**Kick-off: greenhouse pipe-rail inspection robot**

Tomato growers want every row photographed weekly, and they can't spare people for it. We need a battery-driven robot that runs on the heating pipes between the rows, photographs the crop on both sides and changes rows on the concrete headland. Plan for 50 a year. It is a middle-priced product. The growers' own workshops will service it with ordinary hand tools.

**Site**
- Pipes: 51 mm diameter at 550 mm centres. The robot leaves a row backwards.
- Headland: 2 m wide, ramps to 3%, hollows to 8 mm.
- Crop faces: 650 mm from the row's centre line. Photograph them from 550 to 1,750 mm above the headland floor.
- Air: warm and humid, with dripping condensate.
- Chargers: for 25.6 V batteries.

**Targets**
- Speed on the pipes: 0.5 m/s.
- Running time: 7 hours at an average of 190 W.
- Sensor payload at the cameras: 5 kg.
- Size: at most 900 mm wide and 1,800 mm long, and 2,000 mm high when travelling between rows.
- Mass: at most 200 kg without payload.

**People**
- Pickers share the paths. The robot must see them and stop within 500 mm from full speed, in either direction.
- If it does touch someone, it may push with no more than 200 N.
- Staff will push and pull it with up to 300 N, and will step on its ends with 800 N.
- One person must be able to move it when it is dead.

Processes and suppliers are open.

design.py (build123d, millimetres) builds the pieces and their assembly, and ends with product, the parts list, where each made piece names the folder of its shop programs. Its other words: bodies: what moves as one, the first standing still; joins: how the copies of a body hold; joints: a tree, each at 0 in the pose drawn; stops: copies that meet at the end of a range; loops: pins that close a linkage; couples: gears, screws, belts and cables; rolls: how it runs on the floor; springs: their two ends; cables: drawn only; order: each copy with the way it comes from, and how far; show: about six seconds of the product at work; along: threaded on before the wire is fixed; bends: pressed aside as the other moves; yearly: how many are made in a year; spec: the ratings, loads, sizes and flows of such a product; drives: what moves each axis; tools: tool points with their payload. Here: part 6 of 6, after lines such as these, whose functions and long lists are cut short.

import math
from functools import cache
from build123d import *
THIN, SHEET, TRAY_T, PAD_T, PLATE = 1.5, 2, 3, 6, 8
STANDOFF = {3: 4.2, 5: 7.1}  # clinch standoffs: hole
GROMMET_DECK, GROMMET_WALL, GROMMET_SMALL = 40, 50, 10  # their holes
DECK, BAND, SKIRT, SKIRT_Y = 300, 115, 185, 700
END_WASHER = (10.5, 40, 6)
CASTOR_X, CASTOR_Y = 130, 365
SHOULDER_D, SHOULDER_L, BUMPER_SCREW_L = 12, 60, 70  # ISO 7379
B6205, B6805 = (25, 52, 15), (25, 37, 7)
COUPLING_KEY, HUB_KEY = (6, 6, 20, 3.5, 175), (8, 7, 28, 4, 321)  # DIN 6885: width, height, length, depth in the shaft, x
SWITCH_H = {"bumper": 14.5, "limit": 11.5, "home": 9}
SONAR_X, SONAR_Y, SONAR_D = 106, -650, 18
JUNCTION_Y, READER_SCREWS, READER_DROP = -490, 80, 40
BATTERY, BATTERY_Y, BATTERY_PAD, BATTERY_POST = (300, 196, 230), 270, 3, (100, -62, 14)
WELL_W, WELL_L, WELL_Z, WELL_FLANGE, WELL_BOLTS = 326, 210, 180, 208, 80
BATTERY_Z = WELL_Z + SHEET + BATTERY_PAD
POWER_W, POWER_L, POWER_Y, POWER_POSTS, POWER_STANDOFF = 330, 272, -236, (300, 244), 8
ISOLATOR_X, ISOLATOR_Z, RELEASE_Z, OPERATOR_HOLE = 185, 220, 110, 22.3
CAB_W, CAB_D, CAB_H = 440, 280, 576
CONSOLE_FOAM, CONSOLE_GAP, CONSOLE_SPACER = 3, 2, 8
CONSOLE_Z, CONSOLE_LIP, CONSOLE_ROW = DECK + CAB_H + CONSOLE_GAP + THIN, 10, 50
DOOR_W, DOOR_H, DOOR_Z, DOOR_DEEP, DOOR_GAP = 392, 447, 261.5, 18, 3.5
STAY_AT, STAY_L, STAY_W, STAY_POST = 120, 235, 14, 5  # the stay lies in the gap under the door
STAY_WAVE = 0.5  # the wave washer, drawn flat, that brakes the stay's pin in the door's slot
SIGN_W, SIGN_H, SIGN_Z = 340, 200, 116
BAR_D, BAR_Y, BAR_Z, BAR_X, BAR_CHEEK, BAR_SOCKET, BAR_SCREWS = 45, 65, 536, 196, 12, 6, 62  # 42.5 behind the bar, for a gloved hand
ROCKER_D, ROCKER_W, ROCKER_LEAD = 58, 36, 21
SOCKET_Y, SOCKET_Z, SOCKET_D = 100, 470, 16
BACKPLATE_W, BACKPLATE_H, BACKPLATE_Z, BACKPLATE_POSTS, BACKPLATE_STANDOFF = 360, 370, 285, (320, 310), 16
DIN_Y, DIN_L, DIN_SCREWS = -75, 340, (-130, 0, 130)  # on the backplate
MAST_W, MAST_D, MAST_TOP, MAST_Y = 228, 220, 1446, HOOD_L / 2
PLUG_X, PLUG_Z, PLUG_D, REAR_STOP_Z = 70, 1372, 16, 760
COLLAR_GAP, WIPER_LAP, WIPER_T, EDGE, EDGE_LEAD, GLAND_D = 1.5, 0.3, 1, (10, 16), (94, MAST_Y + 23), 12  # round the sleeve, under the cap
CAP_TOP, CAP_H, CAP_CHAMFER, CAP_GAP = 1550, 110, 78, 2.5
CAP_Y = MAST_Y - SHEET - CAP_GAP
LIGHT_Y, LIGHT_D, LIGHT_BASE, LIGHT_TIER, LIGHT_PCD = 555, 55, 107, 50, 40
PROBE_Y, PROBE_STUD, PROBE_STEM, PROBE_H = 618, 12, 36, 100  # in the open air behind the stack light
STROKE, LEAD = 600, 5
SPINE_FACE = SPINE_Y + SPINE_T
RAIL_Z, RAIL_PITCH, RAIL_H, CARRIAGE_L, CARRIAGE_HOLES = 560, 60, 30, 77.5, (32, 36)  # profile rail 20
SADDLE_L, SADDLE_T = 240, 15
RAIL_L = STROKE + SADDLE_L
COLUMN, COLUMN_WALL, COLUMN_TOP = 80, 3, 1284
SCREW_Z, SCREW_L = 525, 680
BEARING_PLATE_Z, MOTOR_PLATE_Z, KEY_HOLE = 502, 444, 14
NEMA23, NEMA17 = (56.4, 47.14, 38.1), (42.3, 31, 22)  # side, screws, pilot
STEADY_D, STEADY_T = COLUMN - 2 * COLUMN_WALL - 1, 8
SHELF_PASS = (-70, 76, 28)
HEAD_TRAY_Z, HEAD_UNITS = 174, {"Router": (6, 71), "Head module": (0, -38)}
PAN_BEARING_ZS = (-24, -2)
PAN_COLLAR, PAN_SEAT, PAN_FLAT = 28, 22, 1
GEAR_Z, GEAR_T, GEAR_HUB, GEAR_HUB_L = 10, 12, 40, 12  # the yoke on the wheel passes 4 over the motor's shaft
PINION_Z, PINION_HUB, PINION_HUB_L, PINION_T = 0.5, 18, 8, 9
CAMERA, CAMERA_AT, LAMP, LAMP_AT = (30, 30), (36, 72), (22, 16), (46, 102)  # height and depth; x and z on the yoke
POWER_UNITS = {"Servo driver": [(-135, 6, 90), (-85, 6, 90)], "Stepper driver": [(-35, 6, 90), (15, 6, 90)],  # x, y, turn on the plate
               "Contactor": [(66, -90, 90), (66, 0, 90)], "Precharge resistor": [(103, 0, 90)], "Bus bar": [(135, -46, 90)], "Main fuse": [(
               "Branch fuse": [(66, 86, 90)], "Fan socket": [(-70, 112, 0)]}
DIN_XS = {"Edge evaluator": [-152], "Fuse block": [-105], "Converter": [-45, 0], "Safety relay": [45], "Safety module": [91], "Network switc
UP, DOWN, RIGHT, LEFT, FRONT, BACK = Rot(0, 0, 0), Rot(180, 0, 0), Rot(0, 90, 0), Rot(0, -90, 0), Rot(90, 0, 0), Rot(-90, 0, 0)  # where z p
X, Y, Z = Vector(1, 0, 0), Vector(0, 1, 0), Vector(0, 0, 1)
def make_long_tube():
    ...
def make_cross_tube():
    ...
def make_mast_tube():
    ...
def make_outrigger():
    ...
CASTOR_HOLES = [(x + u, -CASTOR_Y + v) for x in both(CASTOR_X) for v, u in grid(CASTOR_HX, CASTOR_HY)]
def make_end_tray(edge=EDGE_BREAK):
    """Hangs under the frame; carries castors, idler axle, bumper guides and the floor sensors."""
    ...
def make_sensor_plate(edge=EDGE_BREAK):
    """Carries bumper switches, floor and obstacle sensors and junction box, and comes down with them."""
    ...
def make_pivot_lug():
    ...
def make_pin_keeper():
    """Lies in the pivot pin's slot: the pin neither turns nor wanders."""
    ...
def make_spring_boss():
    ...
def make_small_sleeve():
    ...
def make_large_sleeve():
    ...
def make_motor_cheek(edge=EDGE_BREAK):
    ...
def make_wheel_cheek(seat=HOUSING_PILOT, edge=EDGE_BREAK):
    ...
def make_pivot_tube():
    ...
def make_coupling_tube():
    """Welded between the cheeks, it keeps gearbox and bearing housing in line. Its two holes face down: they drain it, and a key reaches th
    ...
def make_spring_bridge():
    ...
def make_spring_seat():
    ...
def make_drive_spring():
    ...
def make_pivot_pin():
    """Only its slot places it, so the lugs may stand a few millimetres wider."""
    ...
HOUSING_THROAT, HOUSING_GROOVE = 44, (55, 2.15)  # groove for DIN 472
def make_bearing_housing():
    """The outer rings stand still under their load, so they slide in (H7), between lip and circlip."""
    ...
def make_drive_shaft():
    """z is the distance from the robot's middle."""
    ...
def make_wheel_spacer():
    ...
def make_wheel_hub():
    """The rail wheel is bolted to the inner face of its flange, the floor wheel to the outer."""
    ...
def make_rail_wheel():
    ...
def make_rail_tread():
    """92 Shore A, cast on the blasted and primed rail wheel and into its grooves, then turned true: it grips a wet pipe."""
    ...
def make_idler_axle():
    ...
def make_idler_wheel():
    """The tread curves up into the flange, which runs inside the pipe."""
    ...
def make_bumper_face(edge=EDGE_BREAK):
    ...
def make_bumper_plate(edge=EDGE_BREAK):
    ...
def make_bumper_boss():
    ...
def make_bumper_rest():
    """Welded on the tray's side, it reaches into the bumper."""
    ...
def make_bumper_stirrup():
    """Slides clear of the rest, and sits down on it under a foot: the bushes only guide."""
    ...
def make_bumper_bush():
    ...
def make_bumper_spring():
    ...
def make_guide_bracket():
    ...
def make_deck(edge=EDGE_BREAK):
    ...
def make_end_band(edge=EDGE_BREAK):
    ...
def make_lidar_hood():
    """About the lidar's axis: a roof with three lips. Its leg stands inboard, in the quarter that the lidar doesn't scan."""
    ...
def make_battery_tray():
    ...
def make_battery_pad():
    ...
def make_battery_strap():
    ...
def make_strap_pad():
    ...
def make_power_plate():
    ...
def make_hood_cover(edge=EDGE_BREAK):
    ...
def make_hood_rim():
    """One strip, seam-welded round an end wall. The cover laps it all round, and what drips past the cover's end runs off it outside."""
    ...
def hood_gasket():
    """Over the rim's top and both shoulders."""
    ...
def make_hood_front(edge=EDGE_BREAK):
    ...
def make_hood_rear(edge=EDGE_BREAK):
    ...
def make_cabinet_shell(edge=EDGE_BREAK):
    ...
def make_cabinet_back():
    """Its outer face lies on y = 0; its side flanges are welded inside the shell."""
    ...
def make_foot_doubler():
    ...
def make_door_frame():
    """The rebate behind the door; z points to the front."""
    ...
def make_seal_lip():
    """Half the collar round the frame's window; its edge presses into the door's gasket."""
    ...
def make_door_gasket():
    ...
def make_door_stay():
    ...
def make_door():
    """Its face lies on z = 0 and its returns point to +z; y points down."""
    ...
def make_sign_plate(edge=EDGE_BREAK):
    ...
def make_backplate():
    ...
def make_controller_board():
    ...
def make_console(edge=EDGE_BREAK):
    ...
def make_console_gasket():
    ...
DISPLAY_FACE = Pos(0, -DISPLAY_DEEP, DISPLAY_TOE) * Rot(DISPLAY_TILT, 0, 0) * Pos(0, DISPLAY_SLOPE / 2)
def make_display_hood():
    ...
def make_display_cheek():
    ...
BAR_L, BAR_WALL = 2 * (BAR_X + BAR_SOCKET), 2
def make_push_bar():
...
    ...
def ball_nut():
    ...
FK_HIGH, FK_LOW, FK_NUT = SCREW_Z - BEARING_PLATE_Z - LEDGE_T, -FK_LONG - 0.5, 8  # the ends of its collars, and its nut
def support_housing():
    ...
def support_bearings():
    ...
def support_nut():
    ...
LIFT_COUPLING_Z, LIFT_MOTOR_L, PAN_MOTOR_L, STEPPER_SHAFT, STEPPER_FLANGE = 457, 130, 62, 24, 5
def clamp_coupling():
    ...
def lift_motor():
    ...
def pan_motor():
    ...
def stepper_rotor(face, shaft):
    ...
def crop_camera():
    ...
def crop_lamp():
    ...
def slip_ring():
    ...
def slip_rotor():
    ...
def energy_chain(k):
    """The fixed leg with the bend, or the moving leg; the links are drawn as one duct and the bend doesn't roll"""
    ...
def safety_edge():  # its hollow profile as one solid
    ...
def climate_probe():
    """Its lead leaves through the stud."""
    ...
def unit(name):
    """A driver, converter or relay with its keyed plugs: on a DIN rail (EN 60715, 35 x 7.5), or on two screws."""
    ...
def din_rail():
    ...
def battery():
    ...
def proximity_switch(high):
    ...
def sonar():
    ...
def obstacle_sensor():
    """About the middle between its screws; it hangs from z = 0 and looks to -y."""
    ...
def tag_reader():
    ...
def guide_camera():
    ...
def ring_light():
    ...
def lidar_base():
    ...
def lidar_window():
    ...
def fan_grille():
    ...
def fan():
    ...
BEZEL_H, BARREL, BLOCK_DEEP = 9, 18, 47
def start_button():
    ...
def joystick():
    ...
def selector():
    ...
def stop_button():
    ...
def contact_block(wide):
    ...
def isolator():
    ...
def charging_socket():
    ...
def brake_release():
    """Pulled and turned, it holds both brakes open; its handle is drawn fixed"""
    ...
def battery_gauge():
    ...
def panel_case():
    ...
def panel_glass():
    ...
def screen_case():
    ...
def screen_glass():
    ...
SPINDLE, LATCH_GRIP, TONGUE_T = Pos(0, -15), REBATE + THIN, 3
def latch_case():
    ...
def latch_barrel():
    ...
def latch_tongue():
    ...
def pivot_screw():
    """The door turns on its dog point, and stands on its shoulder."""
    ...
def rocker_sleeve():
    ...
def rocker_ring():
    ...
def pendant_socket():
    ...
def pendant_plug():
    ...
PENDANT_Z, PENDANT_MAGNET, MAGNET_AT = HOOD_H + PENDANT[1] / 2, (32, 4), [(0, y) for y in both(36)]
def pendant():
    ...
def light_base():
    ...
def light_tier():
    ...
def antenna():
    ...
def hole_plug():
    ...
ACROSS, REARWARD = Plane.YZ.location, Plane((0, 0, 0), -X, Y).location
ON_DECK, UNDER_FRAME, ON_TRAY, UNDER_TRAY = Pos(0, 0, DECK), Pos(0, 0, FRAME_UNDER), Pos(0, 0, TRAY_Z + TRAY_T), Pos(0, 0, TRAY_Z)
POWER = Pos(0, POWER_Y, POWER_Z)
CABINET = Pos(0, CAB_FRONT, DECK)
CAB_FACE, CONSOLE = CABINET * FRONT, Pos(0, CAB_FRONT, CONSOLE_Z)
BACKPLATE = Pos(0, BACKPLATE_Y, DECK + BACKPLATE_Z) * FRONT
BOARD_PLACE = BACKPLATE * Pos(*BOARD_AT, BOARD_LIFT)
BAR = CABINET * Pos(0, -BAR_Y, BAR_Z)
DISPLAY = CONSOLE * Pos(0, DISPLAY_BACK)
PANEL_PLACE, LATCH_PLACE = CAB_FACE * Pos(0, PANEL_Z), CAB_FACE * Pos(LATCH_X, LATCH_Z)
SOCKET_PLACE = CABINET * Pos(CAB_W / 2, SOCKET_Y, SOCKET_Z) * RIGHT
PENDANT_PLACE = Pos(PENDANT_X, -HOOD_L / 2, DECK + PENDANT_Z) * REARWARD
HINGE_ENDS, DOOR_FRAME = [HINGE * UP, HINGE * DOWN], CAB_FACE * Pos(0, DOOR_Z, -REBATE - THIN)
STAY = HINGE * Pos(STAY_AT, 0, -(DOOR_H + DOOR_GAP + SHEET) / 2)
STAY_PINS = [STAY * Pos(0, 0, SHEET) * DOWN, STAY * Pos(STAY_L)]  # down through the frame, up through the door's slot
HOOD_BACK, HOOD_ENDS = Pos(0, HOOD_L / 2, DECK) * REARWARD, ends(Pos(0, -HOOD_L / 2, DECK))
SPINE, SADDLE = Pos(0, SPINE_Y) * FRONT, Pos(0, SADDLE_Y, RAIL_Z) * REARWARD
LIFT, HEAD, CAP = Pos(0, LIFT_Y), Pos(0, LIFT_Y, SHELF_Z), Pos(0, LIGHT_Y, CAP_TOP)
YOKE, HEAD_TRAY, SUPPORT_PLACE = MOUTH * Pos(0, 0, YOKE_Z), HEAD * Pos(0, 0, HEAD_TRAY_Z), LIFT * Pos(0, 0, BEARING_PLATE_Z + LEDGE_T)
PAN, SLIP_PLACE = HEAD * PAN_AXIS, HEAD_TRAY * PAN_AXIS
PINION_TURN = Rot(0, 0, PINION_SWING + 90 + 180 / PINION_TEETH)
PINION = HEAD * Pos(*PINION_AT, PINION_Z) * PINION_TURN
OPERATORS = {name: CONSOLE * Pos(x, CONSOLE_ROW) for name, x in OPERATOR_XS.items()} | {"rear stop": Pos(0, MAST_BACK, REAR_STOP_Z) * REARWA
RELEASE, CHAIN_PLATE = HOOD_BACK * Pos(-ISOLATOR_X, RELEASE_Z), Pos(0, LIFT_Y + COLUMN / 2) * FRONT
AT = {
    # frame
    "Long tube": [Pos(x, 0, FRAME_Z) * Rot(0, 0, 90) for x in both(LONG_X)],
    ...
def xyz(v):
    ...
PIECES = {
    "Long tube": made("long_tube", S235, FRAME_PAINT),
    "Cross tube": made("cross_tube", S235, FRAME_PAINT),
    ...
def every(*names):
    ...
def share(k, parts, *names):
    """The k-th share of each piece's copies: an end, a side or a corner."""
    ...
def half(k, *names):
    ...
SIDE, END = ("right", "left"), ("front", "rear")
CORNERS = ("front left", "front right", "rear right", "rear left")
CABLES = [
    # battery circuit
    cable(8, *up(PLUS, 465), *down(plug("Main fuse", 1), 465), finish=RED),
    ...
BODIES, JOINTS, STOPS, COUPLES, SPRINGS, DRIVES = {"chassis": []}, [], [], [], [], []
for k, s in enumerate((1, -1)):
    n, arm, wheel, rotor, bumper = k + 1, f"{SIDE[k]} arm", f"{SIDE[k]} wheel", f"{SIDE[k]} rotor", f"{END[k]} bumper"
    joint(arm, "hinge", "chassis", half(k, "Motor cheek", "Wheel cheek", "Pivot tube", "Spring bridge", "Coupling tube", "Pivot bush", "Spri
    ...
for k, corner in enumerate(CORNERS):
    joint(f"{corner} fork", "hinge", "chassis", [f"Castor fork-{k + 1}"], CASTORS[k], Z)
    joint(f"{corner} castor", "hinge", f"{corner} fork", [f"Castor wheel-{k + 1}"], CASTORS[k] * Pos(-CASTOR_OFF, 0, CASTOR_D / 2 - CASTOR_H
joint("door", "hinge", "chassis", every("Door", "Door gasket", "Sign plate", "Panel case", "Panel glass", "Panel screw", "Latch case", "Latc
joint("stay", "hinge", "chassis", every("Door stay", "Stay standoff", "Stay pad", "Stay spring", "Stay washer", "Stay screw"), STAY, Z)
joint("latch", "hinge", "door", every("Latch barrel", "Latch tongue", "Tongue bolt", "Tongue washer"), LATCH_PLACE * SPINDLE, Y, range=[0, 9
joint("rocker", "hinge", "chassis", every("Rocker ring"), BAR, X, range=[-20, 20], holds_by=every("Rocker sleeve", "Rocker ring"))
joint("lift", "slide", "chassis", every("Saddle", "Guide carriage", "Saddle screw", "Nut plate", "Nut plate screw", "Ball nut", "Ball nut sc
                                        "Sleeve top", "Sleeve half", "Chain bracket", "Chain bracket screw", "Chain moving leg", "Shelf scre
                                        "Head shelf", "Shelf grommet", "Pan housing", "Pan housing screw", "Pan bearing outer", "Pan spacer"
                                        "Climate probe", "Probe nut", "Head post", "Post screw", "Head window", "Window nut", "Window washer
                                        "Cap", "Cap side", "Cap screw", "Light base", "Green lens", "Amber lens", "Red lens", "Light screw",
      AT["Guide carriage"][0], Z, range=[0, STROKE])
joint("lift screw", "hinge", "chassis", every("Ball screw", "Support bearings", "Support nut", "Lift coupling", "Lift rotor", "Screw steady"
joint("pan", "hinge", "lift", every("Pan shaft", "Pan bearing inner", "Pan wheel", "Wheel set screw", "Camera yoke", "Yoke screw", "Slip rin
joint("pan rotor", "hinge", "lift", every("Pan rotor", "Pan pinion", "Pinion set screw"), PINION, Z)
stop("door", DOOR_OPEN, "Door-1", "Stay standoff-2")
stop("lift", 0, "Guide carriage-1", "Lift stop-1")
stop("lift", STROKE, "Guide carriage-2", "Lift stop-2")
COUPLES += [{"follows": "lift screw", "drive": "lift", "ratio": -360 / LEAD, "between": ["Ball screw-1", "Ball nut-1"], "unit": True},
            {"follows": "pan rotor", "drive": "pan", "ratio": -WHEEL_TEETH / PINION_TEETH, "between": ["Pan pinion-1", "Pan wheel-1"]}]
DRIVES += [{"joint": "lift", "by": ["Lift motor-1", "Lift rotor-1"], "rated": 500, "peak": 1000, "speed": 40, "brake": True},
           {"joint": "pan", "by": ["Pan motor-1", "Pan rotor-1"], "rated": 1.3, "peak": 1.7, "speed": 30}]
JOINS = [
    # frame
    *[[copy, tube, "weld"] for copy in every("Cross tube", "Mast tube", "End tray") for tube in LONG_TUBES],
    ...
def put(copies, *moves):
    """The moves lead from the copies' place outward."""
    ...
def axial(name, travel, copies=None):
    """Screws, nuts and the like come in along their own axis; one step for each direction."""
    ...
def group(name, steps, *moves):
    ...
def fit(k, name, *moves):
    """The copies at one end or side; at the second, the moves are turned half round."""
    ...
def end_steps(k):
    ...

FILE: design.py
def drive_steps(k):
    s, side, bearing = 1 - 2 * k, SIDE[k], ("Wheel bearing inner", "Wheel bearing outer")
    gearmotor = [fit(k, ("Gearbox case", "Gearbox output", "Gearbox input")), put(half(k, "Drive motor", "Drive rotor"), Y * -40), put(half(k, "Motor screw"), Y * -150), fit(k, "Gearbox key", Z * -30)]
    cartridge = [fit(k, "Drive shaft"), put(share(2 * k, 4, *bearing), X * (-50 * s)), put(share(2 * k + 1, 4, *bearing), X * (70 * s)),
                 fit(k, "Bearing housing", X * -140), fit(k, "Housing circlip", X * 50), fit(k, "Coupling key", Z * -60)]
    wheel = [fit(k, "Rail wheel"), fit(k, "Rail tread") | {"in_place": "poured"}, fit(k, "Wheel hub", X * 20), fit(k, "Rail wheel washer", X * -10), fit(k, "Rail wheel screw", X * -100)]
    arm = [fit(k, "Pivot tube"), fit(k, "Motor cheek", X * -30), fit(k, ("Spring bridge", "Coupling tube"), X * 100), fit(k, "Wheel cheek", X * 40), *axial("Pivot bush", 30, half(k, "Pivot bush")),
           *group(f"{side} gearmotor", gearmotor, X * (-60 * s)), fit(k, "Gearbox screw", X * 110), fit(k, "Jaw coupling", X * 100),
           *group(f"{side} cartridge", cartridge, X * (60 * s)), fit(k, "Housing screw", X * 160), fit(k, "Wheel spacer", X * 60), fit(k, "Hub key", Z * -60),
           *group(f"{side} wheel", wheel, X * (110 * s)), fit(k, "Hub washer", X * 40), fit(k, "Hub screw", X * 50),
           fit(k, ("Tyre", "Wheel centre"), X * 70), fit(k, "Wheel screw", X * 60), fit(k, "Spring seat", Z * 60), fit(k, "Drive spring", Z * 60)]
    return [*group(f"{side} drive", arm, Z * -250), fit(k, "Pivot pin", X * 300), fit(k, "Pin keeper", Z * 5, X * 170), fit(k, "Keeper screw", X * 170)]


FRAME_STEPS = [
    put("Long tube-1"), put(every("Cross tube", "Mast tube"), Z * 50), put("Long tube-2", X * 20), put("Outrigger", Z * 50),
    put(every("Small sleeve", "Large sleeve", "Spring boss", "Pivot lug"), Z * -50),
    *[step for k in (0, 1) for step in group(f"{END[k]} tray", [
        fit(k, "End tray"), fit(k, "Bumper rest", Y * -60), fit(k, "Weld nut M10", Z * 140), *axial("Tray nut", 140, half(k, "Tray nut")), fit(k, "Bush nut", Y * 20, Z * 140)], Z * -140)]]
CHASSIS_STEPS = [
    *axial("Tube plug", 20), *[put([copy], Z * 10, X * math.copysign(220, at.position.X)) for copy, at in zip(every("Edge trim"), AT["Edge trim"])],
    put("Cable clip", Z * -40), put(every("Castor plate", "Castor fork", "Castor wheel"), Z * -40), put("Castor screw", Z * 190),
    *[put([copy for copy, at in zip(every("Castor nut"), AT["Castor nut"]) if x == round(at.position.X)], Z * -11, X * (math.copysign(20, x) * (1 if abs(x) > CASTOR_X else -1)), Z * -120)
      for x in sorted({round(x) for x, _ in CASTOR_HOLES})],
    *end_steps(0), *end_steps(1), put("Block washer", Z * -110), put("Block screw", Z * -110),
    put("Reader grommet", Z * 180), put("Reader spacer", Z * -130), put("Tag reader", Z * -90), put("Reader screw", Z * -140),
    *drive_steps(0), *drive_steps(1), put("Droop washer", Z * -130), put("Droop screw", Z * -200)]
DECK_STEPS = [
    put("Deck"), fit(0, "End band", Y * -60), fit(1, "End band", Y * -60), put(every("Deck clinch nut", "Deck standoff"), Z * -200), put("Deck grommet", Z * 20),
    put(every("Lidar base", "Lidar window"), Z * 20), put("Lidar screw", Z * -200), put("Lidar hood", Z * 80), put("Lidar hood screw", Z * 90)]
POWER_STEPS = [put("Power plate"), put(every(*POWER_UNITS), Z * 20), put("Driver screw", Z * 120)]
BACKPLATE_STEPS = [
    put("Backplate"), put(every("DIN rail", "Computer", "Board standoff"), Y * -20), put(every("DIN rail screw", "Computer screw"), Y * -70),
    put(every(*DIN_XS), X * 360), put("Controller board", Y * -120), put("Board screw", Y * -120)]
DOOR_STEPS = [
    put("Door"), *group("stay", [put("Door stay"), *axial("Stay standoff", -10), put("Stay pad", Z * 10)], Z * -10), put("Stay spring", Z * 10, Y * 40), put("Stay washer-2", Z * 10, Y * 40), put("Stay screw-2", Z * 10, Y * 40), put("Door gasket", Y * 40),
    put(every("Panel case", "Panel glass"), Y * -40), put(every("Latch case", "Latch barrel"), Y * -40), put(every("Panel screw", "Latch screw"), Y * 40), put("Sign plate", Y * -20)]
CABINET_STEPS = [
    put("Cabinet shell"), put("Foot doubler", Y * 280), put("Console nut", Z * -10, Y * 300), put("Bar nut", Y * 300),
    *group("door frame", [put("Door frame"), put("Seal lip-1", Y * -40), put("Seal lip-2", Y * -40), *axial("Pivot nut", 20)], Y * 300),
    *group("cabinet back", [put("Cabinet back"), put("Backplate standoff", Y * 30)], Y * 40), put("Rocker grommet", Y * -20),
    *group("backplate", BACKPLATE_STEPS, Y * -20, Z * 520), put("Backplate screw", Y * -300),
    *group("door", DOOR_STEPS, Z * 3, Y * -90), *axial("Pivot screw", 110), put("Stay washer-1", Z * -10, Y * 30, Z * -40), put("Stay screw-1", Z * -60),
    put("Latch tongue", Y * 30, Z * 400), put("Tongue washer", Y * 30, Z * 400), put("Tongue bolt", Y * 30, Z * 400)]
BAR_STEPS = [put("Push bar"), put(every("Rocker sleeve", "Rocker ring"), X * 240), *axial("Bar cheek", -20)]
CONSOLE_STEPS = [
    put("Console"), *group("display hood", [put("Display hood"), *axial("Display clinch nut", 20), put("Display cheek-1", X * -20), put("Display cheek-2", X * 20)], Z * 20),
    put(every("Display case", "Display glass"), DISPLAY_FACE.z_axis.direction * 40), *axial("Display screw", 20),
    put(every("Operator bezel")[:4] + ["Battery gauge-1"], Z * 160), put(every("Start button", "Joystick", "Selector") + ["Stop button-1"], Z * 180),
    put(every("Operator nut")[:4], Z * -40), put(every("Contact block")[:2] + every("Wide contact block"), Z * -40)]
PAN_STEPS = [
    put("Pan shaft"), put(["Pan bearing inner-1", "Pan bearing outer-1"], Z * -20), put("Pan spacer", Z * 50),
    put(["Pan bearing inner-2", "Pan bearing outer-2"], Z * 40), put("Pan housing", Z * -60), put("Pan circlip", Z * 40)]
HEAD_STEPS = [
    put("Head shelf"), put("Shelf grommet", Z * 20), *group("pan bearing", PAN_STEPS, Z * 40), put("Pan housing screw", Z * 40),
    put(every("Pan motor", "Pan rotor"), Z * -30, Y * 60), put("Pan motor screw", Z * 40), put("Home switch", Z * 40), put("Home screw", Z * 40),
    put("Pan pinion", Z * 40), put("Pinion set screw", PINION_TURN.x_axis.direction * 40), put("Pan wheel", Z * 40), put("Wheel set screw", X * 110),
    put("Camera yoke", Z * 40), put("Yoke screw", Z * 160), put("Crop camera", Z * 110), put("Crop lamp", Z * 70), *axial("Camera screw", 70),
    put("Head post", Z * 180), put(half(0, "Post screw"), Z * -80), *group("head tray", [
        put("Head tray"), put("Head tray nut", Z * -10, Y * -180), *axial("Window nut", 20), *axial("Router nut", 30), put("Tray grommet", Z * 20, Y * 50),
        put(every(*HEAD_UNITS), Z * 100), put(every("Slip ring", "Slip ring rotor"), Z * -60), *axial("Router screw", 100)], Z * 40),
    put(half(1, "Post screw"), Z * 100), put("Head window", Z * 270), *axial("Window washer", 20), *axial("Window screw", 20)]
COLUMN_STEPS = [put("Column"), put("Sleeve top", Z * 20), put("Chain bracket", Y * 20), fit(0, "Sleeve half", X * 120), fit(1, "Sleeve half", X * 120)]
SCREW_STEPS = [
    put(every("Ball screw", "Ball nut")), put("Nut plate", Z * 720), put("Ball nut screw", Z * -90), put("Screw steady", Z * 20), put("Steady circlip", Z * 20)]
SUPPORT_STEPS = [put("Bearing plate"), put(every("Support housing", "Support bearings"), Z * 30), put("Support screw", Z * 30)]
HIDDEN_SCREWS = ["Rail screw-1", "Rail screw-4"]  # under the parked carriages
LIFT_STEPS = [
    put("Spine"), put(every("Spine dowel")[:3], Y * 20), put(every("Guide rail", "Guide carriage"), Y * 20),
    put([copy for copy in every("Rail screw") if copy not in HIDDEN_SCREWS], Y * 40), put(HIDDEN_SCREWS, Y * 40) | {"aside": {copy: [0, 0, RAIL_PITCH] for copy in every("Guide carriage")}},
    put(every("Lift stop", "Limit switch"), Y * 40), put(every("Stop screw", "Limit screw"), Y * 60), *group("saddle", [put("Saddle"), put("Saddle dowel", Z * -20)], Y * 20), put("Saddle screw", Y * 30),
    *group("ball screw", SCREW_STEPS, Z * -10, Y * 100), put("Nut plate screw", Z * -30, X * 100), *group("support", SUPPORT_STEPS, Z * -60, Y * 150), put("Support nut", Z * -200), put("Lift coupling", Z * -200),
    *group("lift motor", [put("Motor plate"), put(every("Lift motor", "Lift rotor"), Z * -30), put("Lift motor screw", Z * -150)], Z * -170),
    put(every("Spine dowel")[3:], Y * -30), put("Ledge screw", Y * -30),
    *group("column", COLUMN_STEPS, Z * 900), put("Column screw", Y * 140), put(every("Chain fixed leg", "Chain moving leg"), X * -80), put("Chain bracket screw", Y * 80)]

CAP_STEPS = [
    put("Cap"), put("Cap side-1", X * -20), put("Cap side-2", X * 20), put(every("Light base", "Green lens", "Amber lens", "Red lens"), Z * 20), put(every("Antenna", "Climate probe"), Z * 20),
    put(every("Light screw", "Antenna nut", "Probe nut"), Z * -130)]
MAST_STEPS = [
    put("Mast foot"), put("Mast shell", Z * 20), put("Mast collar", Z * 20), *[put(half(k, "Mast clinch nut"), X * (20 * k - 10), Y * 80) for k in (0, 1)], put("Hole plug", Y * -20), put("Riser clip", X * 10, Y * 180),
    *[put(half(k, "Mast pane"), X * (20 * k - 10), Y * 200) for k in (0, 1)], put("Mast wiper", Z * -10, Y * 220), put("Safety edge", Z * 20),
    put("Collar gland", Z * 30), put("Gland nut", Z * -10, Y * 220),
    *group("lift", LIFT_STEPS, Z * 5, Y * 240), put("Spine screw", Y * -30), put("Chain screw", Y * -30), *group("head", HEAD_STEPS, Z * 260), put("Shelf screw", Z * 260),
    *group("mast cover", [put("Mast cover"), put("Operator bezel-5", Y * 20), put("Stop button-2", Y * 30), put("Operator nut-5", Y * -90), put("Contact block-3", Y * -90)], Y * 100),
    *axial("Mast screw", 50), *group("cap", CAP_STEPS, Z * 120), put("Cap screw", Z * 280)]
HOOD_STEPS = [put("Hood cover"), *axial("Fan grille", 20), *[fit(k, "Fan", X * -60, Z * -200) for k in (0, 1)], *axial("Grille screw", 50),
              *[fit(k, "Grille nut", X * -30, Z * -200) for k in (0, 1)]]

ORDER = [
    *FRAME_STEPS, *CHASSIS_STEPS, *group("deck", DECK_STEPS, Z * 200),
    put("Battery tray", Z * 210), put("Tray bolt", Z * 90), put("Battery pad", Z * 200), *group("power plate", POWER_STEPS, Z * 80), put("Power plate screw", Z * 120),
    *group("cabinet", CABINET_STEPS, Z * 130), put("Cabinet bolt", Z * 660),
    put("Pendant socket", X * 30), put("Socket nut", X * -40, Z * 130), put("Pendant plug", X * 30),
    *group("push bar", BAR_STEPS, Y * -30), put("Bar screw", Y * -80),
    put("Console gasket", Z * 20), put("Console spacer", Z * 20), *group("console", CONSOLE_STEPS, Z * 60), put("Console washer", Z * 170), put("Console screw", Z * 170),
    *group("mast", MAST_STEPS, Z * 60), put("Mast bolt", Z * 60, Y * 350),
    *[step for k, name in enumerate(("Hood front", "Hood rear")) for step in group(name.lower(), [
        put(name), fit(k, "Hood rim", Y * 50), *axial("Hood clinch nut", 20, [copy for copy, host, _ in JOINS if host == f"Hood rim-{k + 1}"]), fit(k, "Hood gasket", Z * 60)], *[Y * -4.5] * k, Z * 340)],
    put("Hood bolt", Z * 700), put(every("Wall grommet")[:3], Y * 32, Z * 700), put(every("Wall grommet")[3:], Y * -32, Z * 700),
    put("Isolator", Y * -62, Z * 200), put("Operator nut-6", Y * 360), put("Charging socket", Y * 380), put("Operator nut-7", Y * -40, Z * 200),
    put("Brake release", Y * 400), put("Operator nut-8", Y * -80, Z * 300),
    put("Battery", Z * 500), put("Strap pad", Z * 400), put("Battery strap", Z * 400), put("Strap bolt", Z * 400),
    *group("hood", HOOD_STEPS, Z * 340, X * 600), *axial("Hood screw", 160), *group("pendant", [put("Pendant"), put("Pendant magnet", Y * -10)], Y * 40, Z * 400)]

if __name__ == "__main__":
    assembly = Compound(children=[
        *[at * make_long_tube() for at in AT["Long tube"]],  # Long tube
        *[at * make_cross_tube() for at in AT["Cross tube"]],  # Cross tube
        *[at * make_mast_tube() for at in AT["Mast tube"]],  # Mast tube
        *[at * make_outrigger() for at in AT["Outrigger"]],  # Outrigger
        *[at * make_end_tray() for at in AT["End tray"]],  # End tray
        *[at * make_bumper_rest() for at in AT["Bumper rest"]],  # Bumper rest
        *[at * make_pivot_lug() for at in AT["Pivot lug"]],  # Pivot lug
        *[at * make_spring_boss() for at in AT["Spring boss"]],  # Spring boss
        *[at * make_small_sleeve() for at in AT["Small sleeve"]],  # Small sleeve
        *[at * make_large_sleeve() for at in AT["Large sleeve"]],  # Large sleeve
        *[at * nut(*WELD_NUT) for at in AT["Weld nut M10"]],  # Weld nut M10
        *[at * clinch_nut(4) for at in AT["Junction nut"]],  # Junction nut
        *[at * clinch_nut(5) for at in AT["Bracket nut"]],  # Bracket nut
        *[at * make_sensor_plate() for at in AT["Sensor plate"]],  # Sensor plate
        *[at * cap_screw(5, 8) for at in AT["Sensor plate screw"]],  # Sensor plate screw
        *[at * clinch_nut(4) for at in AT["Bush nut"]],  # Bush nut
        *[at * clinch_nut(5) for at in AT["Tray nut"]],  # Tray nut
        *[at * edge_trim() for at in AT["Edge trim"]],  # Edge trim
        *[at * tube_plug() for at in AT["Tube plug"]],  # Tube plug
        *[at * make_castor_plate() for at in AT["Castor plate"]],  # Castor plate
        *[at * make_castor_fork() for at in AT["Castor fork"]],  # Castor fork
        *[at * make_castor_wheel() for at in AT["Castor wheel"]],  # Castor wheel
        *[at * cap_screw(8, 16) for at in AT["Castor screw"]],  # Castor screw
        *[at * nut(8, 13, 8, 17.9) for at in AT["Castor nut"]],  # Castor nut
        *[at * make_idler_axle() for at in AT["Idler axle"]],  # Idler axle
        *[at * make_idler_wheel() for at in AT["Idler wheel"]],  # Idler wheel
        *[at * washer(*END_WASHER) for at in AT["Idler washer"]],  # Idler washer
        *[at * cap_screw(10, 25) for at in AT["Idler screw"]],  # Idler screw
        *[at * make_block_housing() for at in AT["Block housing"]],  # Block housing
        *[at * make_block_outer_ring() for at in AT["Block outer ring"]],  # Block outer ring
        *[at * make_block_inner_ring() for at in AT["Block inner ring"]],  # Block inner ring
        *[at * washer(10.5, 20, 2) for at in AT["Block washer"]],  # Block washer
        *[at * cap_screw(10, 30) for at in AT["Block screw"]],  # Block screw
        *[at * make_motor_cheek() for at in AT["Motor cheek"]],  # Motor cheek
        *[at * make_wheel_cheek() for at in AT["Wheel cheek"]],  # Wheel cheek
        *[at * make_pivot_tube() for at in AT["Pivot tube"]],  # Pivot tube
        *[at * make_spring_bridge() for at in AT["Spring bridge"]],  # Spring bridge
        *[at * make_coupling_tube() for at in AT["Coupling tube"]],  # Coupling tube
        *[at * flanged_bush() for at in AT["Pivot bush"]],  # Pivot bush
        *[at * make_pivot_pin() for at in AT["Pivot pin"]],  # Pivot pin
        *[at * make_pin_keeper() for at in AT["Pin keeper"]],  # Pin keeper
        *[at * cap_screw(5, 10) for at in AT["Keeper screw"]],  # Keeper screw
        *[at * make_spring_seat() for at in AT["Spring seat"]],  # Spring seat
        *[at * make_drive_spring() for at in AT["Drive spring"]],  # Drive spring
        *[at * shoulder_screw(SHOULDER_L) for at in AT["Droop screw"]],  # Droop screw
        *[at * washer(13, 37, 3) for at in AT["Droop washer"]],  # Droop washer
        *[at * gearbox_case() for at in AT["Gearbox case"]],  # Gearbox case
        *[at * gearbox_output() for at in AT["Gearbox output"]],  # Gearbox output
        *[at * gearbox_input() for at in AT["Gearbox input"]],  # Gearbox input
        *[at * cap_screw(5, 16) for at in AT["Gearbox screw"]],  # Gearbox screw
        *[at * servo_stator() for at in AT["Drive motor"]],  # Drive motor
        *[at * servo_rotor() for at in AT["Drive rotor"]],  # Drive rotor
        *[at * cap_screw(4, 16) for at in AT["Motor screw"]],  # Motor screw
        *[at * parallel_key(*GEARBOX_KEY[:3]) for at in AT["Gearbox key"]],  # Gearbox key
        *[at * jaw_coupling() for at in AT["Jaw coupling"]],  # Jaw coupling
        *[at * parallel_key(*COUPLING_KEY[:3]) for at in AT["Coupling key"]],  # Coupling key
        *[at * make_drive_shaft() for at in AT["Drive shaft"]],  # Drive shaft
        *[at * inner_ring(B6205) for at in AT["Wheel bearing inner"]],  # Wheel bearing inner
        *[at * outer_ring(B6205) for at in AT["Wheel bearing outer"]],  # Wheel bearing outer
        *[at * make_bearing_housing() for at in AT["Bearing housing"]],  # Bearing housing
        *[at * bore_circlip(HOUSING_GROOVE[0], 2, 6.7, 4.7, 2.5, 7.6) for at in AT["Housing circlip"]],  # Housing circlip
        *[at * cap_screw(8, 20) for at in AT["Housing screw"]],  # Housing screw
        *[at * make_wheel_spacer() for at in AT["Wheel spacer"]],  # Wheel spacer
        *[at * parallel_key(*HUB_KEY[:3]) for at in AT["Hub key"]],  # Hub key
        *[at * make_wheel_hub() for at in AT["Wheel hub"]],  # Wheel hub
        *[at * tyre() for at in AT["Tyre"]],  # Tyre
        *[at * wheel_centre() for at in AT["Wheel centre"]],  # Wheel centre
        *[at * cap_screw(8, 20) for at in AT["Wheel screw"]],  # Wheel screw
        *[at * make_rail_wheel() for at in AT["Rail wheel"]],  # Rail wheel
        *[at * make_rail_tread() for at in AT["Rail tread"]],  # Rail tread
        *[at * washer(8.4, 16, 1.6) for at in AT["Rail wheel washer"]],  # Rail wheel washer
        *[at * cap_screw(8, 90) for at in AT["Rail wheel screw"]],  # Rail wheel screw
        *[at * washer(*END_WASHER) for at in AT["Hub washer"]],  # Hub washer
        *[at * cap_screw(10, 25) for at in AT["Hub screw"]],  # Hub screw
        *[at * make_bumper_face() for at in AT["Bumper face"]],  # Bumper face
        *[at * make_bumper_plate() for at in AT["Bumper plate"]],  # Bumper plate
        *[at * make_bumper_boss() for at in AT["Bumper boss"]],  # Bumper boss
        *[at * make_bumper_stirrup() for at in AT["Bumper stirrup"]],  # Bumper stirrup
        *[at * make_bumper_spring() for at in AT["Bumper spring"]],  # Bumper spring
        *[at * make_bumper_bush() for at in AT["Bumper bush"]],  # Bumper bush
        *[at * cap_screw(4, 12) for at in AT["Bush screw"]],  # Bush screw
        *[at * shoulder_screw(BUMPER_SCREW_L) for at in AT["Bumper screw"]],  # Bumper screw
        *[at * proximity_switch(SWITCH_H["bumper"]) for at in AT["Bumper switch"]],  # Bumper switch
        *[at * cap_screw(3, 8) for at in AT["Switch screw"]],  # Switch screw
        *[at * sonar() for at in AT["Ultrasonic sensor"]],  # Ultrasonic sensor
        *[at * nut(SONAR_D, 24, 4) for at in AT["Sensor nut"]],  # Sensor nut
        *[at * obstacle_sensor() for at in AT["Obstacle sensor"]],  # Obstacle sensor
        *[at * cap_screw(3, 8) for at in AT["Obstacle screw"]],  # Obstacle screw
        *[at * grommet(GROMMET_SMALL + 2, 6, TRAY_T) for at in AT["Plate grommet"]],  # Plate grommet
        *[at * make_guide_bracket() for at in AT["Guide bracket"]],  # Guide bracket
        *[at * button_screw(5, 8) for at in AT["Bracket screw"]],  # Bracket screw
        *[at * guide_camera() for at in AT["Guide camera"]],  # Guide camera
        *[at * ring_light() for at in AT["Ring light"]],  # Ring light
        *[at * cap_screw(3, 6) for at in AT["Guide screw"]],  # Guide screw
        *[at * unit("Junction box") for at in AT["Junction box"]],  # Junction box
        *[at * cap_screw(4, 8) for at in AT["Junction screw"]],  # Junction screw
        UNDER_TRAY * Pos(0, -CASTOR_Y, -READER_DROP) * DOWN * tag_reader(),  # Tag reader-1
        ON_TRAY * Pos(0, -CASTOR_Y) * grommet(GROMMET_SMALL + 2, 6, TRAY_T),  # Reader grommet-1
        *[at * washer(5.3, 16, READER_DROP) for at in AT["Reader spacer"]],  # Reader spacer
        *[at * cap_screw(5, 70) for at in AT["Reader screw"]],  # Reader screw
        *[at * cable_clip() for at in AT["Cable clip"]],  # Cable clip
        *[at * flat_clip() for at in AT["Riser clip"]],  # Riser clip
        ON_DECK * make_deck(),  # Deck-1
        *[at * make_end_band() for at in AT["End band"]],  # End band
        *[at * grommet(GROMMET_DECK, 32, SHEET) for at in AT["Deck grommet"]],  # Deck grommet
        *[at * clinch_nut(5) for at in AT["Deck clinch nut"]],  # Deck clinch nut
        *[at * washer(5, STANDOFF[5], POWER_STANDOFF) for at in AT["Deck standoff"]],  # Deck standoff
        *[at * lidar_base() for at in AT["Lidar base"]],  # Lidar base
        *[at * lidar_window() for at in AT["Lidar window"]],  # Lidar window
        *[at * cap_screw(3, 6) for at in AT["Lidar screw"]],  # Lidar screw
        *[at * make_lidar_hood() for at in AT["Lidar hood"]],  # Lidar hood
        *[at * button_screw(5, 8) for at in AT["Lidar hood screw"]],  # Lidar hood screw
        Pos(0, BATTERY_Y, WELL_Z) * make_battery_tray(),  # Battery tray-1
        Pos(0, BATTERY_Y, WELL_Z + SHEET) * make_battery_pad(),  # Battery pad-1
        Pos(0, BATTERY_Y, BATTERY_Z) * battery(),  # Battery-1
        Pos(0, BATTERY_Y, DECK + SHEET) * make_battery_strap(),  # Battery strap-1
        *[at * make_strap_pad() for at in AT["Strap pad"]],  # Strap pad
        *[at * cap_screw(6, 16) for at in AT["Tray bolt"]],  # Tray bolt
        *[at * cap_screw(6, 20) for at in AT["Strap bolt"]],  # Strap bolt
        POWER * make_power_plate(),  # Power plate-1
        *[at * unit("Servo driver") for at in AT["Servo driver"]],  # Servo driver
        *[at * unit("Stepper driver") for at in AT["Stepper driver"]],  # Stepper driver
        *[at * unit("Contactor") for at in AT["Contactor"]],  # Contactor
        *[at * unit("Precharge resistor") for at in AT["Precharge resistor"]],  # Precharge resistor
        *[at * unit("Fan socket") for at in AT["Fan socket"]],  # Fan socket
        *[at * unit("Bus bar") for at in AT["Bus bar"]],  # Bus bar
        *[at * unit("Main fuse") for at in AT["Main fuse"]],  # Main fuse
        *[at * unit("Branch fuse") for at in AT["Branch fuse"]],  # Branch fuse
        *[at * cap_screw(4, 8) for at in AT["Driver screw"]],  # Driver screw
        *[at * button_screw(5, 12) for at in AT["Power plate screw"]],  # Power plate screw
        HOOD_ENDS[0] * make_hood_front(),  # Hood front-1
        HOOD_ENDS[1] * make_hood_rear(),  # Hood rear-1
        *[at * make_hood_rim() for at in AT["Hood rim"]],  # Hood rim
        *[at * hood_gasket() for at in AT["Hood gasket"]],  # Hood gasket
        ON_DECK * make_hood_cover(),  # Hood cover-1
        *[at * cap_screw(6, 16) for at in AT["Hood bolt"]],  # Hood bolt
        *[at * clinch_nut(5) for at in AT["Hood clinch nut"]],  # Hood clinch nut
        *[at * button_screw(5, 8) for at in AT["Hood screw"]],  # Hood screw
        *[at * fan_grille() for at in AT["Fan grille"]],  # Fan grille
        *[at * fan() for at in AT["Fan"]],  # Fan
        *[at * button_screw(4, 40) for at in AT["Grille screw"]],  # Grille screw
        *[at * nut(4, 7, 5) for at in AT["Grille nut"]],  # Grille nut
        *[at * grommet(GROMMET_WALL, 40, 2 * SHEET) for at in AT["Wall grommet"]],  # Wall grommet
        HOOD_BACK * Pos(-ISOLATOR_X, ISOLATOR_Z) * isolator(),  # Isolator-1
        HOOD_BACK * Pos(ISOLATOR_X, ISOLATOR_Z) * charging_socket(),  # Charging socket-1
        RELEASE * brake_release(),  # Brake release-1
        CABINET * make_cabinet_shell(),  # Cabinet shell-1
        CABINET * Pos(0, CAB_D) * make_cabinet_back(),  # Cabinet back-1
        DOOR_FRAME * make_door_frame(),  # Door frame-1
        *[at * make_seal_lip() for at in AT["Seal lip"]],  # Seal lip
        *[at * clinch_nut(6) for at in AT["Pivot nut"]],  # Pivot nut
        *[at * make_foot_doubler() for at in AT["Foot doubler"]],  # Foot doubler
        *[at * cap_screw(8, 25) for at in AT["Cabinet bolt"]],  # Cabinet bolt
        *[at * clinch_nut(4) for at in AT["Console nut"]],  # Console nut
        *[at * clinch_nut(4) for at in AT["Bar nut"]],  # Bar nut
        *[at * washer(5, STANDOFF[5], BACKPLATE_STANDOFF) for at in AT["Backplate standoff"]],  # Backplate standoff
        BACKPLATE * make_backplate(),  # Backplate-1
        *[at * button_screw(5, 12) for at in AT["Backplate screw"]],  # Backplate screw
        *[at * unit("Computer") for at in AT["Computer"]],  # Computer
        *[at * cap_screw(4, 8) for at in AT["Computer screw"]],  # Computer screw
        BACKPLATE * Pos(0, DIN_Y) * din_rail(),  # DIN rail-1
        *[at * button_screw(4, 6) for at in AT["DIN rail screw"]],  # DIN rail screw
        *[at * unit("Fuse block") for at in AT["Fuse block"]],  # Fuse block
        *[at * unit("Converter") for at in AT["Converter"]],  # Converter
        *[at * unit("Safety relay") for at in AT["Safety relay"]],  # Safety relay
        *[at * unit("Safety module") for at in AT["Safety module"]],  # Safety module
        *[at * unit("Edge evaluator") for at in AT["Edge evaluator"]],  # Edge evaluator
        *[at * unit("Network switch") for at in AT["Network switch"]],  # Network switch
        BOARD_PLACE * make_controller_board(),  # Controller board-1
        *[at * board_standoff() for at in AT["Board standoff"]],  # Board standoff
        *[at * cap_screw(3, 6) for at in AT["Board screw"]],  # Board screw
        CABINET * Pos(0, 0, DOOR_Z) * BACK * make_door(),  # Door-1
        CABINET * Pos(0, THIN, DOOR_Z) * BACK * make_door_gasket(),  # Door gasket-1
        CAB_FACE * Pos(0, SIGN_Z) * make_sign_plate(),  # Sign plate-1
        PANEL_PLACE * panel_case(),  # Panel case-1
        PANEL_PLACE * panel_glass(),  # Panel glass-1
        *[at * cap_screw(3, 6) for at in AT["Panel screw"]],  # Panel screw
        LATCH_PLACE * latch_case(),  # Latch case-1
        LATCH_PLACE * SPINDLE * latch_barrel(),  # Latch barrel-1
        LATCH_PLACE * SPINDLE * latch_tongue(),  # Latch tongue-1
        LATCH_PLACE * SPINDLE * Pos(0, 0, -LATCH_GRIP - TONGUE_T - 1) * DOWN * hex_bolt(4, 8, 7, 2.8),  # Tongue bolt-1
        LATCH_PLACE * SPINDLE * Pos(0, 0, -LATCH_GRIP - TONGUE_T) * DOWN * washer(4.3, 12, 1),  # Tongue washer-1
        *[at * cap_screw(4, 6) for at in AT["Latch screw"]],  # Latch screw
        *[at * pivot_screw() for at in AT["Pivot screw"]],  # Pivot screw
        STAY * make_door_stay(),  # Door stay-1
        *[at * washer(3, STANDOFF[3], STAY_POST) for at in AT["Stay standoff"]],  # Stay standoff
        STAY_PINS[1] * Pos(0, 0, SHEET - 0.03) * washer(4.3, 9, 0.8),  # Stay pad-1
        STAY_PINS[1] * Pos(0, 0, (DOOR_GAP + SHEET) / 2 + THIN) * washer(4.3, 9, STAY_WAVE),  # Stay spring-1
        *[at * washer(3.2, 7, 0.5) for at in AT["Stay washer"]],  # Stay washer
        *[at * cap_screw(3, 5) for at in AT["Stay screw"]],  # Stay screw
        BAR * Pos(-BAR_L / 2) * RIGHT * make_push_bar(),  # Push bar-1
        *[at * make_bar_cheek() for at in AT["Bar cheek"]],  # Bar cheek
        *[at * cap_screw(4, 16) for at in AT["Bar screw"]],  # Bar screw
        BAR * ACROSS * rocker_sleeve(),  # Rocker sleeve-1
        BAR * ACROSS * rocker_ring(),  # Rocker ring-1
        CAB_FACE * Pos(ROCKER_LEAD, BAR_Z) * grommet(GROMMET_SMALL, 7, THIN),  # Rocker grommet-1
        SOCKET_PLACE * pendant_socket(),  # Pendant socket-1
        SOCKET_PLACE * Pos(0, 0, -THIN) * DOWN * nut(SOCKET_D, 19, 3),  # Socket nut-1
        SOCKET_PLACE * pendant_plug(),  # Pendant plug-1
        PENDANT_PLACE * pendant(),  # Pendant-1
        *[at * disc(*PENDANT_MAGNET) for at in AT["Pendant magnet"]],  # Pendant magnet
        CONSOLE * Pos(0, 0, -THIN) * make_console(),  # Console-1
        CABINET * Pos(0, 0, CAB_H) * make_console_gasket(),  # Console gasket-1
        *[at * washer(4.3, CONSOLE_SPACER, CONSOLE_GAP) for at in AT["Console spacer"]],  # Console spacer
        *[at * washer(4.3, 9, 0.8) for at in AT["Console washer"]],  # Console washer
        *[at * button_screw(4, 8) for at in AT["Console screw"]],  # Console screw
        DISPLAY * make_display_hood(),  # Display hood-1
        *[at * make_display_cheek() for at in AT["Display cheek"]],  # Display cheek
        *[at * clinch_nut(4) for at in AT["Display clinch nut"]],  # Display clinch nut
        DISPLAY * DISPLAY_FACE * screen_case(),  # Display case-1
        DISPLAY * DISPLAY_FACE * screen_glass(),  # Display glass-1
        *[at * button_screw(4, 8) for at in AT["Display screw"]],  # Display screw
        OPERATORS["start"] * start_button(),  # Start button-1
        OPERATORS["joystick"] * joystick(),  # Joystick-1
        OPERATORS["selector"] * selector(),  # Selector-1
        *[at * stop_button() for at in AT["Stop button"]],  # Stop button
        *[at * washer(22.1, 29.5, BEZEL_H) for at in AT["Operator bezel"]],  # Operator bezel
        *[at * nut(22, 27, 5) for at in AT["Operator nut"]],  # Operator nut
        *[at * contact_block(30) for at in AT["Contact block"]],  # Contact block
        *[at * contact_block(50) for at in AT["Wide contact block"]],  # Wide contact block
        CONSOLE * Pos(0, CONSOLE_ROW) * battery_gauge(),  # Battery gauge-1
        UP * make_mast_shell(),  # Mast shell-1
        ON_DECK * make_mast_foot(),  # Mast foot-1
        UP * make_mast_cover(),  # Mast cover-1
        Pos(0, 0, MAST_TOP) * make_mast_collar(),  # Mast collar-1
        Pos(0, 0, MAST_TOP) * make_mast_wiper(),  # Mast wiper-1
        *[at * make_mast_pane() for at in AT["Mast pane"]],  # Mast pane
        MAST_MIDDLE * Pos(0, 0, MAST_TOP + TRAY_T) * safety_edge(),  # Safety edge-1
        Pos(*EDGE_LEAD, MAST_TOP + TRAY_T) * cable_gland(),  # Collar gland-1
        Pos(*EDGE_LEAD, MAST_TOP) * DOWN * nut(GLAND_D, 18, 5),  # Gland nut-1
        *[at * cap_screw(8, 25) for at in AT["Mast bolt"]],  # Mast bolt
        *[at * clinch_nut(4) for at in AT["Mast clinch nut"]],  # Mast clinch nut
        *[at * button_screw(4, 6) for at in AT["Mast screw"]],  # Mast screw
        MAST_FRONT * Pos(PLUG_X, PLUG_Z) * hole_plug(),  # Hole plug-1
        SPINE * make_spine(),  # Spine-1
        *[at * button_screw(6, 12) for at in AT["Spine screw"]],  # Spine screw
        *[at * dowel() for at in AT["Spine dowel"]],  # Spine dowel
        *[at * dowel() for at in AT["Saddle dowel"]],  # Saddle dowel
        Plane((0, SPINE_FACE, RAIL_Z + RAIL_L / 2), Z, Y).location * guide_rail(),  # Guide rail-1
        *[at * guide_carriage() for at in AT["Guide carriage"]],  # Guide carriage
        *[at * cap_screw(5, 20) for at in AT["Rail screw"]],  # Rail screw
        *[at * make_lift_stop() for at in AT["Lift stop"]],  # Lift stop
        *[at * cap_screw(5, 25) for at in AT["Stop screw"]],  # Stop screw
        *[at * proximity_switch(SWITCH_H["limit"]) for at in AT["Limit switch"]],  # Limit switch
        *[at * cap_screw(3, 10) for at in AT["Limit screw"]],  # Limit screw
        SADDLE * make_saddle(),  # Saddle-1
        *[at * cap_screw(5, 14) for at in AT["Saddle screw"]],  # Saddle screw
        LIFT * Pos(0, 0, RAIL_Z - SADDLE_T) * make_nut_plate(),  # Nut plate-1
        *[at * cap_screw(6, 25) for at in AT["Nut plate screw"]],  # Nut plate screw
        LIFT * Pos(0, 0, SCREW_Z) * ball_screw(),  # Ball screw-1
        LIFT * Pos(0, 0, RAIL_Z - SADDLE_T) * ball_nut(),  # Ball nut-1
        *[at * cap_screw(5, 20) for at in AT["Ball nut screw"]],  # Ball nut screw
        LIFT * Pos(0, 0, SCREW_Z + SCREW_L) * make_screw_steady(),  # Screw steady-1
        LIFT * Pos(0, 0, SCREW_Z + SCREW_L + STEADY_T) * shaft_circlip(9.6, 1, 3.3, 1.8, 1.5, 2.4),  # Steady circlip-1
        SUPPORT_PLACE * support_housing(),  # Support housing-1
        SUPPORT_PLACE * support_bearings(),  # Support bearings-1
        SUPPORT_PLACE * Pos(0, 0, FK_LOW) * DOWN * support_nut(),  # Support nut-1
        *[at * cap_screw(4, 12) for at in AT["Support screw"]],  # Support screw
        LIFT * Pos(0, 0, BEARING_PLATE_Z) * make_bearing_plate(),  # Bearing plate-1
        LIFT * Pos(0, 0, MOTOR_PLATE_Z) * make_motor_plate(),  # Motor plate-1
        *[at * cap_screw(6, 20) for at in AT["Ledge screw"]],  # Ledge screw
        LIFT * Pos(0, 0, LIFT_COUPLING_Z) * clamp_coupling(),  # Lift coupling-1
        LIFT * Pos(0, 0, MOTOR_PLATE_Z) * lift_motor(),  # Lift motor-1
        LIFT * Pos(0, 0, MOTOR_PLATE_Z) * stepper_rotor(NEMA23, 8),  # Lift rotor-1
        *[at * cap_screw(5, 12) for at in AT["Lift motor screw"]],  # Lift motor screw
        LIFT * Pos(0, 0, RAIL_Z) * make_column(),  # Column-1
        *[at * cap_screw(6, 16) for at in AT["Column screw"]],  # Column screw
        LIFT * Pos(0, 0, COLUMN_TOP) * make_sleeve_top(),  # Sleeve top-1
        *[at * make_sleeve_half() for at in AT["Sleeve half"]],  # Sleeve half
        CHAIN_PLATE * make_chain_bracket(),  # Chain bracket-1
        UP * energy_chain(0),  # Chain fixed leg-1
        UP * energy_chain(1),  # Chain moving leg-1
        *[at * button_screw(4, 6) for at in AT["Chain screw"]],  # Chain screw
        *[at * button_screw(4, 8) for at in AT["Chain bracket screw"]],  # Chain bracket screw
        *[at * cap_screw(5, 12) for at in AT["Shelf screw"]],  # Shelf screw
        HEAD * make_head_shelf(),  # Head shelf-1
        HEAD * Pos(*SHELF_PASS[:2]) * grommet(SHELF_PASS[2], 22, PAD_T),  # Shelf grommet-1

        PAN * make_pan_housing(),  # Pan housing-1
        *[at * button_screw(4, 10) for at in AT["Pan housing screw"]],  # Pan housing screw
        *[at * inner_ring(B6805) for at in AT["Pan bearing inner"]],  # Pan bearing inner
        *[at * outer_ring(B6805) for at in AT["Pan bearing outer"]],  # Pan bearing outer
        PAN * Pos(0, 0, PAN_BEARING_ZS[0] + B6805[2]) * make_pan_spacer(),  # Pan spacer-1
        PAN * Pos(0, 0, PAN_CLIP_Z + 0.05) * bore_circlip(PAN_GROOVE[0], 1.5, 5, 3.6, 2.5, 6),  # Pan circlip-1
        PAN * make_pan_shaft(),  # Pan shaft-1
        PAN * Pos(0, 0, GEAR_Z) * make_pan_wheel(),  # Pan wheel-1
        PAN * Pos(PAN_SEAT / 2 - PAN_FLAT + 10, 0, GEAR_Z + GEAR_SET_Z) * RIGHT * set_screw(5, 10),  # Wheel set screw-1
        PINION * make_pan_pinion(),  # Pan pinion-1
        PINION * Pos(2 + 6, 0, PINION_HUB_L / 2) * RIGHT * set_screw(3, 6),  # Pinion set screw-1
        HEAD * Pos(*PINION_AT, -PAD_T) * Rot(0, 0, 180) * pan_motor(),  # Pan motor-1
        HEAD * Pos(*PINION_AT, -PAD_T) * PINION_TURN * stepper_rotor(NEMA17, 5),  # Pan rotor-1
        *[at * cap_screw(3, 10) for at in AT["Pan motor screw"]],  # Pan motor screw
        PAN * HOME * proximity_switch(SWITCH_H["home"]),  # Home switch-1
        *[at * cap_screw(3, 10) for at in AT["Home screw"]],  # Home screw
        *[at * make_camera_yoke() for at in AT["Camera yoke"]],  # Camera yoke
        *[at * button_screw(4, 8) for at in AT["Yoke screw"]],  # Yoke screw
        *[at * crop_camera() for at in AT["Crop camera"]],  # Crop camera
        *[at * crop_lamp() for at in AT["Crop lamp"]],  # Crop lamp
        *[at * button_screw(4, 8) for at in AT["Camera screw"]],  # Camera screw
        *[at * unit("Router") for at in AT["Router"]],  # Router
        *[at * unit("Head module") for at in AT["Head module"]],  # Head module
        HEAD_TRAY * make_head_tray(),  # Head tray-1
        HEAD_TRAY * Pos(*SHELF_PASS[:2], TRAY_T) * grommet(SHELF_PASS[2], 22, TRAY_T),  # Tray grommet-1
        SLIP_PLACE * slip_ring(),  # Slip ring-1
        SLIP_PLACE * slip_rotor(),  # Slip ring rotor-1
        *[at * cap_screw(4, 8) for at in AT["Router screw"]],  # Router screw
        *[at * make_head_post() for at in AT["Head post"]],  # Head post
        *[at * cap_screw(5, 14) for at in AT["Post screw"]],  # Post screw
        HEAD * make_head_window(),  # Head window-1
        *[at * clinch_nut(4) for at in AT["Window nut"]],  # Window nut
        *[at * washer(4.3, 9, 0.8) for at in AT["Window washer"]],  # Window washer
        *[at * button_screw(4, 10) for at in AT["Window screw"]],  # Window screw
        *[at * clinch_nut(5) for at in AT["Head tray nut"]],  # Head tray nut
        *[at * clinch_nut(4) for at in AT["Router nut"]],  # Router nut
        Pos(0, PROBE_Y, CAP_TOP) * climate_probe(),  # Climate probe-1
        Pos(0, PROBE_Y, CAP_TOP - SHEET) * DOWN * nut(PROBE_STUD, 18, 5),  # Probe nut-1
        Pos(0, CAP_Y, CAP_TOP) * make_cap(),  # Cap-1
        *[at * make_cap_side() for at in AT["Cap side"]],  # Cap side
        *[at * button_screw(5, 8) for at in AT["Cap screw"]],  # Cap screw
        CAP * light_base(),  # Light base-1
        CAP * Pos(0, 0, LIGHT_BASE) * light_tier(),  # Green lens-1
        CAP * Pos(0, 0, LIGHT_BASE + LIGHT_TIER) * light_tier(),  # Amber lens-1
        CAP * Pos(0, 0, LIGHT_BASE + 2 * LIGHT_TIER) * light_tier(),  # Red lens-1
        *[at * cap_screw(4, 10) for at in AT["Light screw"]],  # Light screw
        *[at * antenna() for at in AT["Antenna"]],  # Antenna
        *[at * nut(10, 16, 5) for at in AT["Antenna nut"]],  # Antenna nut
    ])

product = {
    "name": "Greenhouse pipe-rail inspection robot",
    "yearly": 50,
    "pieces": PIECES,
    "bodies": BODIES,
    "joins": JOINS,
    "joints": JOINTS,
    "stops": STOPS,
    "couples": COUPLES,
    "springs": SPRINGS,
    "loops": [{"between": ["door", "stay"], "type": "slot", "at": xyz(STAY_PINS[1]), "axis": xyz(Z), "along": xyz(X)}],
    "bends": [["Door gasket-1", copy] for copy in every("Seal lip")] + [["Mast wiper-1", copy] for copy in every("Sleeve half")],
    "drives": DRIVES,
    # on the headland; on the pipes the rail wheels and idlers roll instead
    "rolls": {"along": [0, 1, 0], "wheels": [[f"{side} wheel", f"Tyre-{k + 1}"] for k, side in enumerate(SIDE)] + [[f"{corner} castor", f"Castor wheel-{k + 1}"] for k, corner in enumerate(CORNERS)]},
    "tools": [{"on": "Camera yoke-1", "at": xyz(YOKE * Pos(0, 0, CAMERA_AT[1])), "payload_kg": 5}],
    "cables": CABLES,
    "order": ORDER,
    "show": [{"move": {"roll": -600}, "seconds": 1.5}, {"light": True, "move": {"lift": STROKE}, "seconds": 1.5}, {"move": {"pan": 120, "roll": -900}, "seconds": 1},
             {"move": {"pan": -120, "roll": -1200}, "seconds": 1}, {"move": {"pan": 0}, "seconds": 0.5}, {"move": {"lift": 0}, "seconds": 1}],
    "spec": {"grams": 155000,
             "volts": 25.6, "watts": 190, "run_hours": 7},
}
